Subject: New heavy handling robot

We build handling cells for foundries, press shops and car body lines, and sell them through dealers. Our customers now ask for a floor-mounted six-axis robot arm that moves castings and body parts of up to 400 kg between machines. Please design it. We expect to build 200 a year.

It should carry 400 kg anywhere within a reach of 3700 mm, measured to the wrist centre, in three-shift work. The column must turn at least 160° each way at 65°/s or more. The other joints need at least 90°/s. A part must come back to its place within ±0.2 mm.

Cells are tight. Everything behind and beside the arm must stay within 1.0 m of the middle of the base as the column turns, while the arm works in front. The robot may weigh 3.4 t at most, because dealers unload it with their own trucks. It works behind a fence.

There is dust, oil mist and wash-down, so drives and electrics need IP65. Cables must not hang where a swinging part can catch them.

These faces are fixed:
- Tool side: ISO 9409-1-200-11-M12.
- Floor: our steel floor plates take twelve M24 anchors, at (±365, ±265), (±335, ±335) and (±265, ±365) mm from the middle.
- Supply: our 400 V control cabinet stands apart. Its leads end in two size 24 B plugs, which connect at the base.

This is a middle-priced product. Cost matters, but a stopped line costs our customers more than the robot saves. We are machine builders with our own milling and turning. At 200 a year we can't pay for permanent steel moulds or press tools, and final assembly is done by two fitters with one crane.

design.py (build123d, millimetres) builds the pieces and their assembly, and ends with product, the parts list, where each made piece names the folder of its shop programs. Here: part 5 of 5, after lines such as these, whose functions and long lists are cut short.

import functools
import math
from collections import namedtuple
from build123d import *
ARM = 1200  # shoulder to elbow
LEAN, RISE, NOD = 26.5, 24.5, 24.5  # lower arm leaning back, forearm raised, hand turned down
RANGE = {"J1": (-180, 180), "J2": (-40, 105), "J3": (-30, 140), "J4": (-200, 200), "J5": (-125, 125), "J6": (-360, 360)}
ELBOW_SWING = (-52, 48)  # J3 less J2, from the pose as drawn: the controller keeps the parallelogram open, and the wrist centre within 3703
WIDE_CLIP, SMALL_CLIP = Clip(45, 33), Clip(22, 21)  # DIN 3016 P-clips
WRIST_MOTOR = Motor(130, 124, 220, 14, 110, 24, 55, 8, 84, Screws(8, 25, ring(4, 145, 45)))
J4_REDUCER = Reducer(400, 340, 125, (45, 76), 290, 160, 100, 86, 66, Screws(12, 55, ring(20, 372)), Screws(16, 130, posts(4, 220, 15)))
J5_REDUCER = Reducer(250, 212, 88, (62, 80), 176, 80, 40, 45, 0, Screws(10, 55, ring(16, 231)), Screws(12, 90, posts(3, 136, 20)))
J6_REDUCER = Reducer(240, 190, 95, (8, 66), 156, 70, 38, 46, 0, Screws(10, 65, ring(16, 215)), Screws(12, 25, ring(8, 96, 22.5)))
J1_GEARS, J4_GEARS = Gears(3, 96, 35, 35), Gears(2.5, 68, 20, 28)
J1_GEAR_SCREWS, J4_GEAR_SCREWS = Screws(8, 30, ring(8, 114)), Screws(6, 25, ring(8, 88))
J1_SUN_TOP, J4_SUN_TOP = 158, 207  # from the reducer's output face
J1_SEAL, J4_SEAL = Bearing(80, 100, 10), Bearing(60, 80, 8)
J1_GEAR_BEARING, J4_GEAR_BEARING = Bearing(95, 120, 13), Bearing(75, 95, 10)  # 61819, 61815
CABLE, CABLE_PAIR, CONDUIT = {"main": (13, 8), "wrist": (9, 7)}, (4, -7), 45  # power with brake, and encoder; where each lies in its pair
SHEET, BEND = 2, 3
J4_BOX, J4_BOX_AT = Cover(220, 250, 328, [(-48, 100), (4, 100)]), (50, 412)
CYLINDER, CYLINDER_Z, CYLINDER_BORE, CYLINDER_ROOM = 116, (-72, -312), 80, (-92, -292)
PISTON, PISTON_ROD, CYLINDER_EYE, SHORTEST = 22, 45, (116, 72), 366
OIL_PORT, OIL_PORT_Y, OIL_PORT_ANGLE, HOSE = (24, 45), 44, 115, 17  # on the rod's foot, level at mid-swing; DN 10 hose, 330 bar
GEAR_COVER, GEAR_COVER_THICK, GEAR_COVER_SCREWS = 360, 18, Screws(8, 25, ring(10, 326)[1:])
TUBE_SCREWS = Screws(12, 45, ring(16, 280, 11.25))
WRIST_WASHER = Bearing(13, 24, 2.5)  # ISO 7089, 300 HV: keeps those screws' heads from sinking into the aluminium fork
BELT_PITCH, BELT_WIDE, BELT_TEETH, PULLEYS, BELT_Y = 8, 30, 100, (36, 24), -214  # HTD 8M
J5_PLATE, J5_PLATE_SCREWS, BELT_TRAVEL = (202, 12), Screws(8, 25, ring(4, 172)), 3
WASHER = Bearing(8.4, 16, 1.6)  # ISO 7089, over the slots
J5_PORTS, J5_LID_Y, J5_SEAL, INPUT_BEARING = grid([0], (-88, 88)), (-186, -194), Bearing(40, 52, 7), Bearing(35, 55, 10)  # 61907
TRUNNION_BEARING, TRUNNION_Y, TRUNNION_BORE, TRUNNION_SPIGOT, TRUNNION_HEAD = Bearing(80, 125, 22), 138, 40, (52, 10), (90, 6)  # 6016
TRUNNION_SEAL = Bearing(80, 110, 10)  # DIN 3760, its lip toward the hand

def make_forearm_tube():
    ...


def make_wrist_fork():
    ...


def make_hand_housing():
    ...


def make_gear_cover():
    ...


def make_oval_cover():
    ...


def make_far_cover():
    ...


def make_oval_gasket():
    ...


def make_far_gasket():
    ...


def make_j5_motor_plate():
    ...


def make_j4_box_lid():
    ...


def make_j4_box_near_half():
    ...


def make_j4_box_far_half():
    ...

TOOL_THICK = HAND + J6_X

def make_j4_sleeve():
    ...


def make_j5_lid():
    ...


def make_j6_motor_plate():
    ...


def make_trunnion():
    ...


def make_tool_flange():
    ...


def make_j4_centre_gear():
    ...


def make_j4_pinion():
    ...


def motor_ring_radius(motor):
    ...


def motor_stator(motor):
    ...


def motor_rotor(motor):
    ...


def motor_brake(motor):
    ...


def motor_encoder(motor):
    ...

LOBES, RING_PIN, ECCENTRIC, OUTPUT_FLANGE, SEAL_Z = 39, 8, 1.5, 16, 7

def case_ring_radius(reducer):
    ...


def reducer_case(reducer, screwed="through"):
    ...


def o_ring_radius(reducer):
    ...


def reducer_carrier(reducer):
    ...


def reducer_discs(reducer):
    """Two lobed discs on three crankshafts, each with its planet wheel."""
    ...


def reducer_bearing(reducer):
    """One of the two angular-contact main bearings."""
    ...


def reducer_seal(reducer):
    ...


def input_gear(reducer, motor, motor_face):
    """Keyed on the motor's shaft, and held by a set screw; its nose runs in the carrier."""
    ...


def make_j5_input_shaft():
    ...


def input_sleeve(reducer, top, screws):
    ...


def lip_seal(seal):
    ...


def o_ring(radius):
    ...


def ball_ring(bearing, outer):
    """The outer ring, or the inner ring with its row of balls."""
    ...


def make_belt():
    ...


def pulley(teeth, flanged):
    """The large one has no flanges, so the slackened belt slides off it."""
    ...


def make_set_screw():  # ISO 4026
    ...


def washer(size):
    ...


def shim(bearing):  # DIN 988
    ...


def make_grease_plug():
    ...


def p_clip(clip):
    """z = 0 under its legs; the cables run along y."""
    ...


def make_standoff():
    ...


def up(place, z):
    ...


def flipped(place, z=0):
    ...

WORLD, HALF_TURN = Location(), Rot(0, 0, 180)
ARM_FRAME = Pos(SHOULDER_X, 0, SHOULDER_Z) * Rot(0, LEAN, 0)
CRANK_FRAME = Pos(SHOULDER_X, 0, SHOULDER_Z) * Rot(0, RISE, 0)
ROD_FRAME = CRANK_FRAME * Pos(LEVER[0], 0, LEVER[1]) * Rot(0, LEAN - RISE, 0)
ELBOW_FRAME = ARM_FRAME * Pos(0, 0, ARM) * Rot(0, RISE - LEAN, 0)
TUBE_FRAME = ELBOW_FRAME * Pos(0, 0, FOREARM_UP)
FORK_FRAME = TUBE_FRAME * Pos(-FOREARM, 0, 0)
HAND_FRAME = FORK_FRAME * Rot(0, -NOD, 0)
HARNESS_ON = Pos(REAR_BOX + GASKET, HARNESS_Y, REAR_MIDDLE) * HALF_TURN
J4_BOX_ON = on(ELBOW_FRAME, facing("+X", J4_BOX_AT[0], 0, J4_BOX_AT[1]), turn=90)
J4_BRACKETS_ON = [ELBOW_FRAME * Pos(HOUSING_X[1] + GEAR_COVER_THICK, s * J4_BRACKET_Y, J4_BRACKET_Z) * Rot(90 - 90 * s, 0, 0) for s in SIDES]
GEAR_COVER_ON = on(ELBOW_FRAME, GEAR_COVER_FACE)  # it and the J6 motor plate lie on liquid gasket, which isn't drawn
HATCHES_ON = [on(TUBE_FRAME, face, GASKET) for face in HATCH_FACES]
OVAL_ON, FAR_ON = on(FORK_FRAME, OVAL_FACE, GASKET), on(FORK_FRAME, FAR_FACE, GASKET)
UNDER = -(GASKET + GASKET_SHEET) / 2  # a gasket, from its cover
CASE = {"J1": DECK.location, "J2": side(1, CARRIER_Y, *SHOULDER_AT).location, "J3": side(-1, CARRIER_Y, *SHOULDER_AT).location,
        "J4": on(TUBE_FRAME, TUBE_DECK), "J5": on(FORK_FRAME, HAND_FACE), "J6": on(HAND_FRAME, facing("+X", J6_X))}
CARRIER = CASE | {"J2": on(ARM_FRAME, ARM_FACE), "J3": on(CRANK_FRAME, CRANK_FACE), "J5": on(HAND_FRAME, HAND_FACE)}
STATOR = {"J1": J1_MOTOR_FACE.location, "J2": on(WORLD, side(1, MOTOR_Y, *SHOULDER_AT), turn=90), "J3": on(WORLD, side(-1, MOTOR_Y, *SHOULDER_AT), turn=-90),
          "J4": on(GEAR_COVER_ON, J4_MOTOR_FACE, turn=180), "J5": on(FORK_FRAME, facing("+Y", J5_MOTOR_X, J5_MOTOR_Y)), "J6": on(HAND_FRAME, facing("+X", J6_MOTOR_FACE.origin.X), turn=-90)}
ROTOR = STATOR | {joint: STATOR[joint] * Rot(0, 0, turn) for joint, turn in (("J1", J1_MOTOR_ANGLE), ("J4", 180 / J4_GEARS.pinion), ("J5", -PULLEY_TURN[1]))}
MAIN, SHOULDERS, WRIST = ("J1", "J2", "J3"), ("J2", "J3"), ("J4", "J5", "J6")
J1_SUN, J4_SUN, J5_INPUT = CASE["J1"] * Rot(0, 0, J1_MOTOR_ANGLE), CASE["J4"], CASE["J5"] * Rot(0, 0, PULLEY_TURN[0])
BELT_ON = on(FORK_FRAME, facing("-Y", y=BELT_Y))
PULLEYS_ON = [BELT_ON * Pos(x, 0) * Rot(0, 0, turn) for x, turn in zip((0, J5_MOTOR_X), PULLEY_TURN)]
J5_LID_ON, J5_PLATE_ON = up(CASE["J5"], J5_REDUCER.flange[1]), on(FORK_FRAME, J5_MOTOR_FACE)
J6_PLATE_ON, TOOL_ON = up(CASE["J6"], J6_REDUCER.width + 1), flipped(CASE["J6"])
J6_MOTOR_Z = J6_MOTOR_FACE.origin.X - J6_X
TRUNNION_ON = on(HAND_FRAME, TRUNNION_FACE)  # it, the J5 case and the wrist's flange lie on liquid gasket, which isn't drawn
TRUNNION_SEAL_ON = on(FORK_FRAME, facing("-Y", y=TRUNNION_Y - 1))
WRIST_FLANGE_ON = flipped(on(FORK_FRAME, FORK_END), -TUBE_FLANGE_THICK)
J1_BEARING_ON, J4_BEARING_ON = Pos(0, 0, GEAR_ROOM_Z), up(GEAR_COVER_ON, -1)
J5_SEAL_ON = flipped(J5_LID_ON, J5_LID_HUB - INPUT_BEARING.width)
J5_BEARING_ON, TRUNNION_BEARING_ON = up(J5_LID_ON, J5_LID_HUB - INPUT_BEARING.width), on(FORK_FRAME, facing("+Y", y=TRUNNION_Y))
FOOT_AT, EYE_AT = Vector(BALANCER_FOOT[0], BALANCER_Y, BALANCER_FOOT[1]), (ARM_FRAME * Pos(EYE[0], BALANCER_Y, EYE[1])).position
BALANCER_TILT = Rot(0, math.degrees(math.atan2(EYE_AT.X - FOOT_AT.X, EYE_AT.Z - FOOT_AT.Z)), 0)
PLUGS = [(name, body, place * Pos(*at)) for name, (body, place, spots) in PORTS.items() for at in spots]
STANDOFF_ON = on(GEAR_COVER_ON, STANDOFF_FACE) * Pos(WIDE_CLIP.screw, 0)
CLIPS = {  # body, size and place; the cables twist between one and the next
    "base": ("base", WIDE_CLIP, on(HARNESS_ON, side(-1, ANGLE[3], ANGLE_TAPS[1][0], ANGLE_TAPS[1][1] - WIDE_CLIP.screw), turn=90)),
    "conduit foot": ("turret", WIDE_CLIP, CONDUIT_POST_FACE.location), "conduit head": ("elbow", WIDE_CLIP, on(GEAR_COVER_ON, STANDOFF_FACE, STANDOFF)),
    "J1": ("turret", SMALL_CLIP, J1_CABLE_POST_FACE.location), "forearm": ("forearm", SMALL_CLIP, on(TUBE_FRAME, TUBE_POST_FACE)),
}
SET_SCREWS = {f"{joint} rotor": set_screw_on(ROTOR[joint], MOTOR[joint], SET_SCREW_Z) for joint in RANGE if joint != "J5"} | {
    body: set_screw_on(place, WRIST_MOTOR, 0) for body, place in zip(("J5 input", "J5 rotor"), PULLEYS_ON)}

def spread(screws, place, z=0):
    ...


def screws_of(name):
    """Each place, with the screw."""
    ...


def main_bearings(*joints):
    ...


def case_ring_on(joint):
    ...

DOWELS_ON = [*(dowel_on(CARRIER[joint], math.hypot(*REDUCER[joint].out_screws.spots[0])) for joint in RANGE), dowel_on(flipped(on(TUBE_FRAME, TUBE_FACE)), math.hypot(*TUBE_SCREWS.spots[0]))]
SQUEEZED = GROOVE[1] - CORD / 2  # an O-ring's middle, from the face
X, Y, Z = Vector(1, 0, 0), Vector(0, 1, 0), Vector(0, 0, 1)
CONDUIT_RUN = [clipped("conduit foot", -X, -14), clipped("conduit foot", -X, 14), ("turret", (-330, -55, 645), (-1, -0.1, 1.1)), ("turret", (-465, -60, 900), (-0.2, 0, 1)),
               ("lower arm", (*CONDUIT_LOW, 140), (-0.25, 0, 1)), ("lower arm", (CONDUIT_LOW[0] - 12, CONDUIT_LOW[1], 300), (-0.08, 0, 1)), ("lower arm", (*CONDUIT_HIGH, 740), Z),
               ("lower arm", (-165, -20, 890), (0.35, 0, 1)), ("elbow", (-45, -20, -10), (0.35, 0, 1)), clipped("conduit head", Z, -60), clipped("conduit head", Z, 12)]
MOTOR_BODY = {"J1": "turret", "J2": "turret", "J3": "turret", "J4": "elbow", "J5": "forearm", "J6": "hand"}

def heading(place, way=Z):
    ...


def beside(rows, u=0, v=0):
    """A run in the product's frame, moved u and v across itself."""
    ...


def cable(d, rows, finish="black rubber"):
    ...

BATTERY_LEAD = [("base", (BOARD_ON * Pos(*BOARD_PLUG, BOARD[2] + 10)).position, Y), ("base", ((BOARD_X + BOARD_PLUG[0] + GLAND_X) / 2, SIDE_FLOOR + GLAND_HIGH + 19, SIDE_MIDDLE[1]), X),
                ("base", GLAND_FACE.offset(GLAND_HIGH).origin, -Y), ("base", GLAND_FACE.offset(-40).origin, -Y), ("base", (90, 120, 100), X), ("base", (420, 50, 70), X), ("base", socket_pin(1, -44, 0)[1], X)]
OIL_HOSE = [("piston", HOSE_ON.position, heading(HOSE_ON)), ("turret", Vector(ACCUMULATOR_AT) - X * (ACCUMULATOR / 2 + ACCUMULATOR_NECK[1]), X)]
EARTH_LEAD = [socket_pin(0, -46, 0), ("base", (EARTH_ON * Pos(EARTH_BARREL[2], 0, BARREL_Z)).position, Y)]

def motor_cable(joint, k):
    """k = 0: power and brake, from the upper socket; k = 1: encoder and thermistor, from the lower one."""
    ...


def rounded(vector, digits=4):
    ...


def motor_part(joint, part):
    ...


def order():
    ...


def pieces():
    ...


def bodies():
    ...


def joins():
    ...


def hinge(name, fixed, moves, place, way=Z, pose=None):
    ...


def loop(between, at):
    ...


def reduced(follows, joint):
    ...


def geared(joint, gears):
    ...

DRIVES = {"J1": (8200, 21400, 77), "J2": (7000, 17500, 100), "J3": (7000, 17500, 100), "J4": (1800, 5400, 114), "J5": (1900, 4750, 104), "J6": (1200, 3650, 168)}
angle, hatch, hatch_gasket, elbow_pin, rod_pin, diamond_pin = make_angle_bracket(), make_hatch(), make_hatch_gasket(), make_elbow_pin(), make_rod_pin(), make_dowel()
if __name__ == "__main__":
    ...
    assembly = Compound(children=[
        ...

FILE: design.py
        J4_SUN * input_sleeve(J4_REDUCER, J4_SUN_TOP, J4_GEAR_SCREWS),  # J4 reducer input-1
        up(CARRIER["J4"], SQUEEZED) * o_ring(o_ring_radius(J4_REDUCER)),  # J4 reducer O-ring-1
        case_ring_on("J4") * o_ring(case_ring_radius(J4_REDUCER)),  # J4 reducer case O-ring-1
        up(J4_SUN, J4_SUN_TOP) * make_j4_centre_gear(),  # J4 centre gear-1
        J4_BEARING_ON * ball_ring(J4_GEAR_BEARING, True),  # J4 gear bearing outer ring-1
        J4_BEARING_ON * ball_ring(J4_GEAR_BEARING, False),  # J4 gear bearing inner ring-1
        ROTOR["J4"] * make_j4_pinion(),  # J4 pinion-1
        CASE["J4"] * make_j4_sleeve(),  # J4 sleeve-1
        GEAR_COVER_ON * make_gear_cover(),  # Gear cover-1
        flipped(GEAR_COVER_ON, GEAR_COVER_THICK) * lip_seal(J4_SEAL),  # J4 seal-1
        *[place * angle for place in (*J4_BRACKETS_ON, HARNESS_ON)],  # Angle bracket
        STANDOFF_ON * make_standoff(),  # Standoff-1
        J4_BOX_ON * make_j4_box_near_half(),  # J4 box near half-1
        J4_BOX_ON * HALF_TURN * make_j4_box_far_half(),  # J4 box far half-1
        up(J4_BOX_ON, J4_BOX.deep - SHEET) * make_j4_box_lid(),  # J4 box lid-1
        *[STATOR[joint] * motor_stator(WRIST_MOTOR) for joint in WRIST],  # Wrist motor stator
        *[ROTOR[joint] * motor_rotor(WRIST_MOTOR) for joint in WRIST],  # Wrist motor rotor
        *[STATOR[joint] * motor_brake(WRIST_MOTOR) for joint in WRIST],  # Wrist motor brake
        *[STATOR[joint] * motor_encoder(WRIST_MOTOR) for joint in WRIST],  # Wrist motor encoder
        *[up(STATOR[joint], SQUEEZED) * o_ring(motor_ring_radius(WRIST_MOTOR)) for joint in ("J4", "J6")],  # Wrist motor O-ring

        TUBE_FRAME * make_forearm_tube(),  # Forearm tube-1
        *[up(place, UNDER) * hatch_gasket for place in HATCHES_ON],  # Hatch gasket
        *[place * hatch for place in HATCHES_ON],  # Hatch
        FORK_FRAME * make_wrist_fork(),  # Wrist fork-1
        *[place * washer(WRIST_WASHER) for place in spread(TUBE_SCREWS, WRIST_FLANGE_ON)],  # Wrist washer
        CASE["J5"] * reducer_case(J5_REDUCER),  # J5 reducer case-1
        CARRIER["J5"] * reducer_carrier(J5_REDUCER),  # J5 reducer carrier-1
        CARRIER["J5"] * reducer_discs(J5_REDUCER),  # J5 reducer discs-1
        *[place * reducer_bearing(J5_REDUCER) for place in main_bearings("J5")],  # J5 reducer bearing
        up(CASE["J5"], SEAL_Z) * reducer_seal(J5_REDUCER),  # J5 reducer seal-1
        J5_INPUT * make_j5_input_shaft(),  # J5 reducer input-1
        up(CARRIER["J5"], SQUEEZED) * o_ring(o_ring_radius(J5_REDUCER)),  # J5 reducer O-ring-1
        case_ring_on("J5") * o_ring(case_ring_radius(J5_REDUCER)),  # J5 reducer case O-ring-1
        J5_LID_ON * make_j5_lid(),  # J5 lid-1
        J5_SEAL_ON * lip_seal(J5_SEAL),  # J5 seal-1
        J5_BEARING_ON * ball_ring(INPUT_BEARING, True),  # J5 input bearing outer ring-1
        J5_BEARING_ON * ball_ring(INPUT_BEARING, False),  # J5 input bearing inner ring-1
        J5_PLATE_ON * make_j5_motor_plate(),  # J5 motor plate-1
        *[place * washer(WASHER) for place in spread(J5_PLATE_SCREWS, J5_PLATE_ON, J5_PLATE[1])],  # Washer
        PULLEYS_ON[0] * pulley(PULLEYS[0], False),  # Large pulley-1
        PULLEYS_ON[1] * pulley(PULLEYS[1], True),  # Small pulley-1
        BELT_ON * make_belt(),  # Belt-1
        up(OVAL_ON, UNDER) * make_oval_gasket(),  # Oval gasket-1
        OVAL_ON * make_oval_cover(),  # Oval cover-1
        up(FAR_ON, UNDER) * make_far_gasket(),  # Far gasket-1
        FAR_ON * make_far_cover(),  # Far cover-1

        HAND_FRAME * make_hand_housing(),  # Hand housing-1
        TRUNNION_ON * make_trunnion(),  # Trunnion-1
        TRUNNION_SEAL_ON * lip_seal(TRUNNION_SEAL),  # Trunnion seal-1
        up(TRUNNION_BEARING_ON, TRUNNION_BEARING.width) * shim(TRUNNION_BEARING),  # Trunnion shim-1
        TRUNNION_BEARING_ON * ball_ring(TRUNNION_BEARING, True),  # Trunnion bearing outer ring-1
        TRUNNION_BEARING_ON * ball_ring(TRUNNION_BEARING, False),  # Trunnion bearing inner ring-1
        J6_PLATE_ON * make_j6_motor_plate(),  # J6 motor plate-1
        CASE["J6"] * reducer_case(J6_REDUCER, "sunk"),  # J6 reducer case-1
        CARRIER["J6"] * reducer_carrier(J6_REDUCER),  # J6 reducer carrier-1
        CARRIER["J6"] * reducer_discs(J6_REDUCER),  # J6 reducer discs-1
        *[place * reducer_bearing(J6_REDUCER) for place in main_bearings("J6")],  # J6 reducer bearing
        up(CASE["J6"], SEAL_Z) * reducer_seal(J6_REDUCER),  # J6 reducer seal-1
        up(ROTOR["J6"], -J6_MOTOR_Z) * input_gear(J6_REDUCER, WRIST_MOTOR, J6_MOTOR_Z),  # J6 reducer input-1
        up(CARRIER["J6"], SQUEEZED) * o_ring(o_ring_radius(J6_REDUCER)),  # J6 reducer O-ring-1
        case_ring_on("J6") * o_ring(case_ring_radius(J6_REDUCER)),  # J6 reducer case O-ring-1
        TOOL_ON * make_tool_flange(),  # Tool flange-1

        *[place * diamond_pin for place in DOWELS_ON],  # Dowel
        *[place * make_grease_plug() for _, _, place in PLUGS],  # Grease plug
        *[place * make_set_screw() for place in SET_SCREWS.values()],  # Set screw
        *[place * p_clip(clip) for _, clip, place in CLIPS.values() if clip == WIDE_CLIP],  # Wide clip
        *[place * p_clip(clip) for _, clip, place in CLIPS.values() if clip == SMALL_CLIP],  # Small clip
        *[place * screw for place, screw in screws_of("Clip screw")],  # Clip screw
        *[place * screw for place, screw in screws_of("Connector plate screw")],  # Connector plate screw
        *[place * screw for place, screw in screws_of("Socket screw")],  # Socket screw
        *[place * screw for place, screw in screws_of("Earth screw")],  # Earth screw
        *[place * screw for place, screw in screws_of("Battery cover screw")],  # Battery cover screw
        *[place * screw for place, screw in screws_of("Board screw")],  # Board screw
        *[place * screw for place, screw in screws_of("J1 carrier screw")],  # J1 carrier screw
        *[place * screw for place, screw in screws_of("J1 gear screw")],  # J1 gear screw
        *[place * screw for place, screw in screws_of("J1 case screw")],  # J1 case screw
        *[place * screw for place, screw in screws_of("Main motor screw")],  # Main motor screw
        *[place * screw for place, screw in screws_of("Bracket screw")],  # Bracket screw
        *[place * screw for place, screw in screws_of("Accumulator screw")],  # Accumulator screw
        *[place * screw for place, screw in screws_of("Band screw")],  # Band screw
        *[place * screw for place, screw in screws_of("Eye pin screw")],  # Eye pin screw
        *[place * screw for place, screw in screws_of("Shoulder carrier screw")],  # Shoulder carrier screw
        *[place * screw for place, screw in screws_of("Shoulder case screw")],  # Shoulder case screw
        *[place * screw for place, screw in screws_of("Drum cover screw")],  # Drum cover screw
        *[place * screw for place, screw in screws_of("Guard screw")],  # Guard screw
        *[place * screw for place, screw in screws_of("Box screw")],  # Box screw
        *[place * screw for place, screw in screws_of("Counterweight screw")],  # Counterweight screw
        *[place * screw for place, screw in screws_of("Elbow pin screw")],  # Elbow pin screw
        *[place * screw for place, screw in screws_of("Rod pin screw")],  # Rod pin screw
        *[place * screw for place, screw in screws_of("J4 case screw")],  # J4 case screw
        *[place * screw for place, screw in screws_of("J4 carrier screw")],  # J4 carrier screw
        *[place * screw for place, screw in screws_of("J4 gear screw")],  # J4 gear screw
        *[place * screw for place, screw in screws_of("Gear cover screw")],  # Gear cover screw
        *[place * screw for place, screw in screws_of("Wrist motor screw")],  # Wrist motor screw
        *[place * screw for place, screw in screws_of("Angle screw")],  # Angle screw
        *[place * screw for place, screw in screws_of("Hatch screw")],  # Hatch screw
        *[place * screw for place, screw in screws_of("Wrist screw")],  # Wrist screw
        *[place * screw for place, screw in screws_of("J5 carrier screw")],  # J5 carrier screw
        *[place * screw for place, screw in screws_of("J5 case screw")],  # J5 case screw
        *[place * screw for place, screw in screws_of("J5 plate screw")],  # J5 plate screw
        *[place * screw for place, screw in screws_of("Trunnion screw")],  # Trunnion screw
        *[place * screw for place, screw in screws_of("Oval cover screw")],  # Oval cover screw
        *[place * screw for place, screw in screws_of("Far cover screw")],  # Far cover screw
        *[place * screw for place, screw in screws_of("J6 plate screw")],  # J6 plate screw
        *[place * screw for place, screw in screws_of("J6 case screw")],  # J6 case screw
        *[place * screw for place, screw in screws_of("Flange screw")],  # Flange screw
    ])

    product = {
        "name": "Six-axis parallel-link robot, 400 kg, 3700 mm",
        "yearly": 200,
        "pieces": pieces(),
        "bodies": bodies(),
        "joins": joins(),
        "joints": [
            hinge("J1", "base", "turret", CASE["J1"], pose=0),
            hinge("J2", "turret", "lower arm", ARM_FRAME, -Y, -LEAN),
            hinge("J3", "turret", "crank", CRANK_FRAME, -Y, -RISE),
            hinge("elbow", "lower arm", "elbow", ELBOW_FRAME, -Y) | {"range": list(ELBOW_SWING)},
            hinge("rod", "crank", "rod", ROD_FRAME, -Y),
            hinge("balancer", "turret", "piston", Pos(FOOT_AT), -Y),
            {"name": "piston", "type": "slide", "on": "piston", "moves": "cylinder", "at": rounded(EYE_AT, 3), "axis": rounded(heading(BALANCER_TILT), 6),
             "range": [round(SHORTEST + stroke - (EYE_AT - FOOT_AT).length, 2) for stroke in (0, CYLINDER_ROOM[0] - CYLINDER_ROOM[1] - PISTON)]},
            hinge("J4", "elbow", "forearm", TUBE_FRAME, -X, 0),
            hinge("J5", "forearm", "hand", FORK_FRAME, -Y, NOD),
            hinge("J6", "hand", "flange", TOOL_ON, pose=0),
            hinge("J1 sun", "turret", "J1 sun", J1_SUN), hinge("J4 sun", "elbow", "J4 sun", J4_SUN), hinge("J5 input", "forearm", "J5 input", J5_INPUT, -Z),
            *[hinge(f"{joint} rotor", MOTOR_BODY[joint], f"{joint} rotor", STATOR[joint]) for joint in RANGE],
        ],
        "loops": [loop(["rod", "elbow"], up(ROD_FRAME, ARM).position), loop(["cylinder", "lower arm"], EYE_AT)],
        "couples": [
            reduced("J1 sun", "J1"), geared("J1", J1_GEARS), reduced("J2 rotor", "J2"), reduced("J3 rotor", "J3"), reduced("J4 sun", "J4"), geared("J4", J4_GEARS), reduced("J5 input", "J5"),
            {"follows": "J5 rotor", "drive": "J5 input", "between": ["Small pulley-1", "Large pulley-1"], "belt": "Belt-1"}, reduced("J6 rotor", "J6"),
        ],
        "drives": [{"joint": joint, "by": [motor_part(joint, "stator"), motor_part(joint, "rotor")], "rated": rated, "peak": peak, "speed": speed, "brake": True} for joint, (rated, peak, speed) in DRIVES.items()],
        "tools": [{"on": "Tool flange-1", "at": rounded(up(TOOL_ON, TOOL_THICK).position, 1), "payload_kg": 400}],
        # Supply rails, all from the cabinet through the two sockets in the base:
        #   400 V three-phase, one servo drive for each motor: J1 to J3 26 A rated, 68 A peak, on 4 x 4 mm2; J4 to J6 9 A rated, 27 A peak, on 4 x 1.5 mm2. Power socket.
        #   24 V, one brake output for each motor: 1.3 A (J1 to J3) and 0.8 A (J4 to J6), on a screened pair in the same cable. Power socket.
        #   5 V, 0.15 A for each encoder, from its drive's feedback input, with its data pair and the winding's thermistor. Signal socket.
        #   3.6 V, 0.2 mA for each encoder, from the battery board by the battery lead to the signal socket, and on in the encoder's cable.
        #   Earth: from the power socket to the lug on the base's bare pad, and to each motor in its power cable.
        #   The cabinet's breakers and the drives' current limits protect the cables; each cell has its fuse on the battery board.
        #   The stop buttons are on the cabinet and the pendant: two channels open the drives' contactors and drop all six brake outputs.
        "cables": [
            *[motor_cable(joint, k) for joint in RANGE for k in (0, 1)],
            cable(CONDUIT, beside(CONDUIT_RUN)), cable(5, BATTERY_LEAD), cable(5, EARTH_LEAD, "green plastic"), cable(HOSE, OIL_HOSE),
        ],
        "order": order(),
        "show": [
            {"move": {"J1": -35, "J2": 65, "J3": 45, "J5": 45}, "seconds": 1.4},
            {"move": {"J2": 25, "J3": 15, "J4": 60, "J6": 90}, "seconds": 0.9},
            {"move": {"J1": 60, "J4": -60, "J5": -85, "J6": -90}, "seconds": 1.6},
            {"move": {"J2": 70, "J3": 55, "J4": 0, "J5": -55, "J6": 0}, "seconds": 0.9},
            {"move": {"J1": 0, "J2": 0, "J3": 0, "J5": 0}, "seconds": 1.3},
        ],
        "stands": False,
        "mounted": ["Base-1"],  # by twelve M24 anchors; it works behind a fence, so crank and rod have no guards
        # The IP number rests on the sealed motors, grease rooms and battery pocket; the cable ways through base, arm and forearm are open
        "spec": {"grams": 3060000, "volts": 400, "ip": 65, "mates": [["Tool flange-1", "PCD 200"]]},
    }
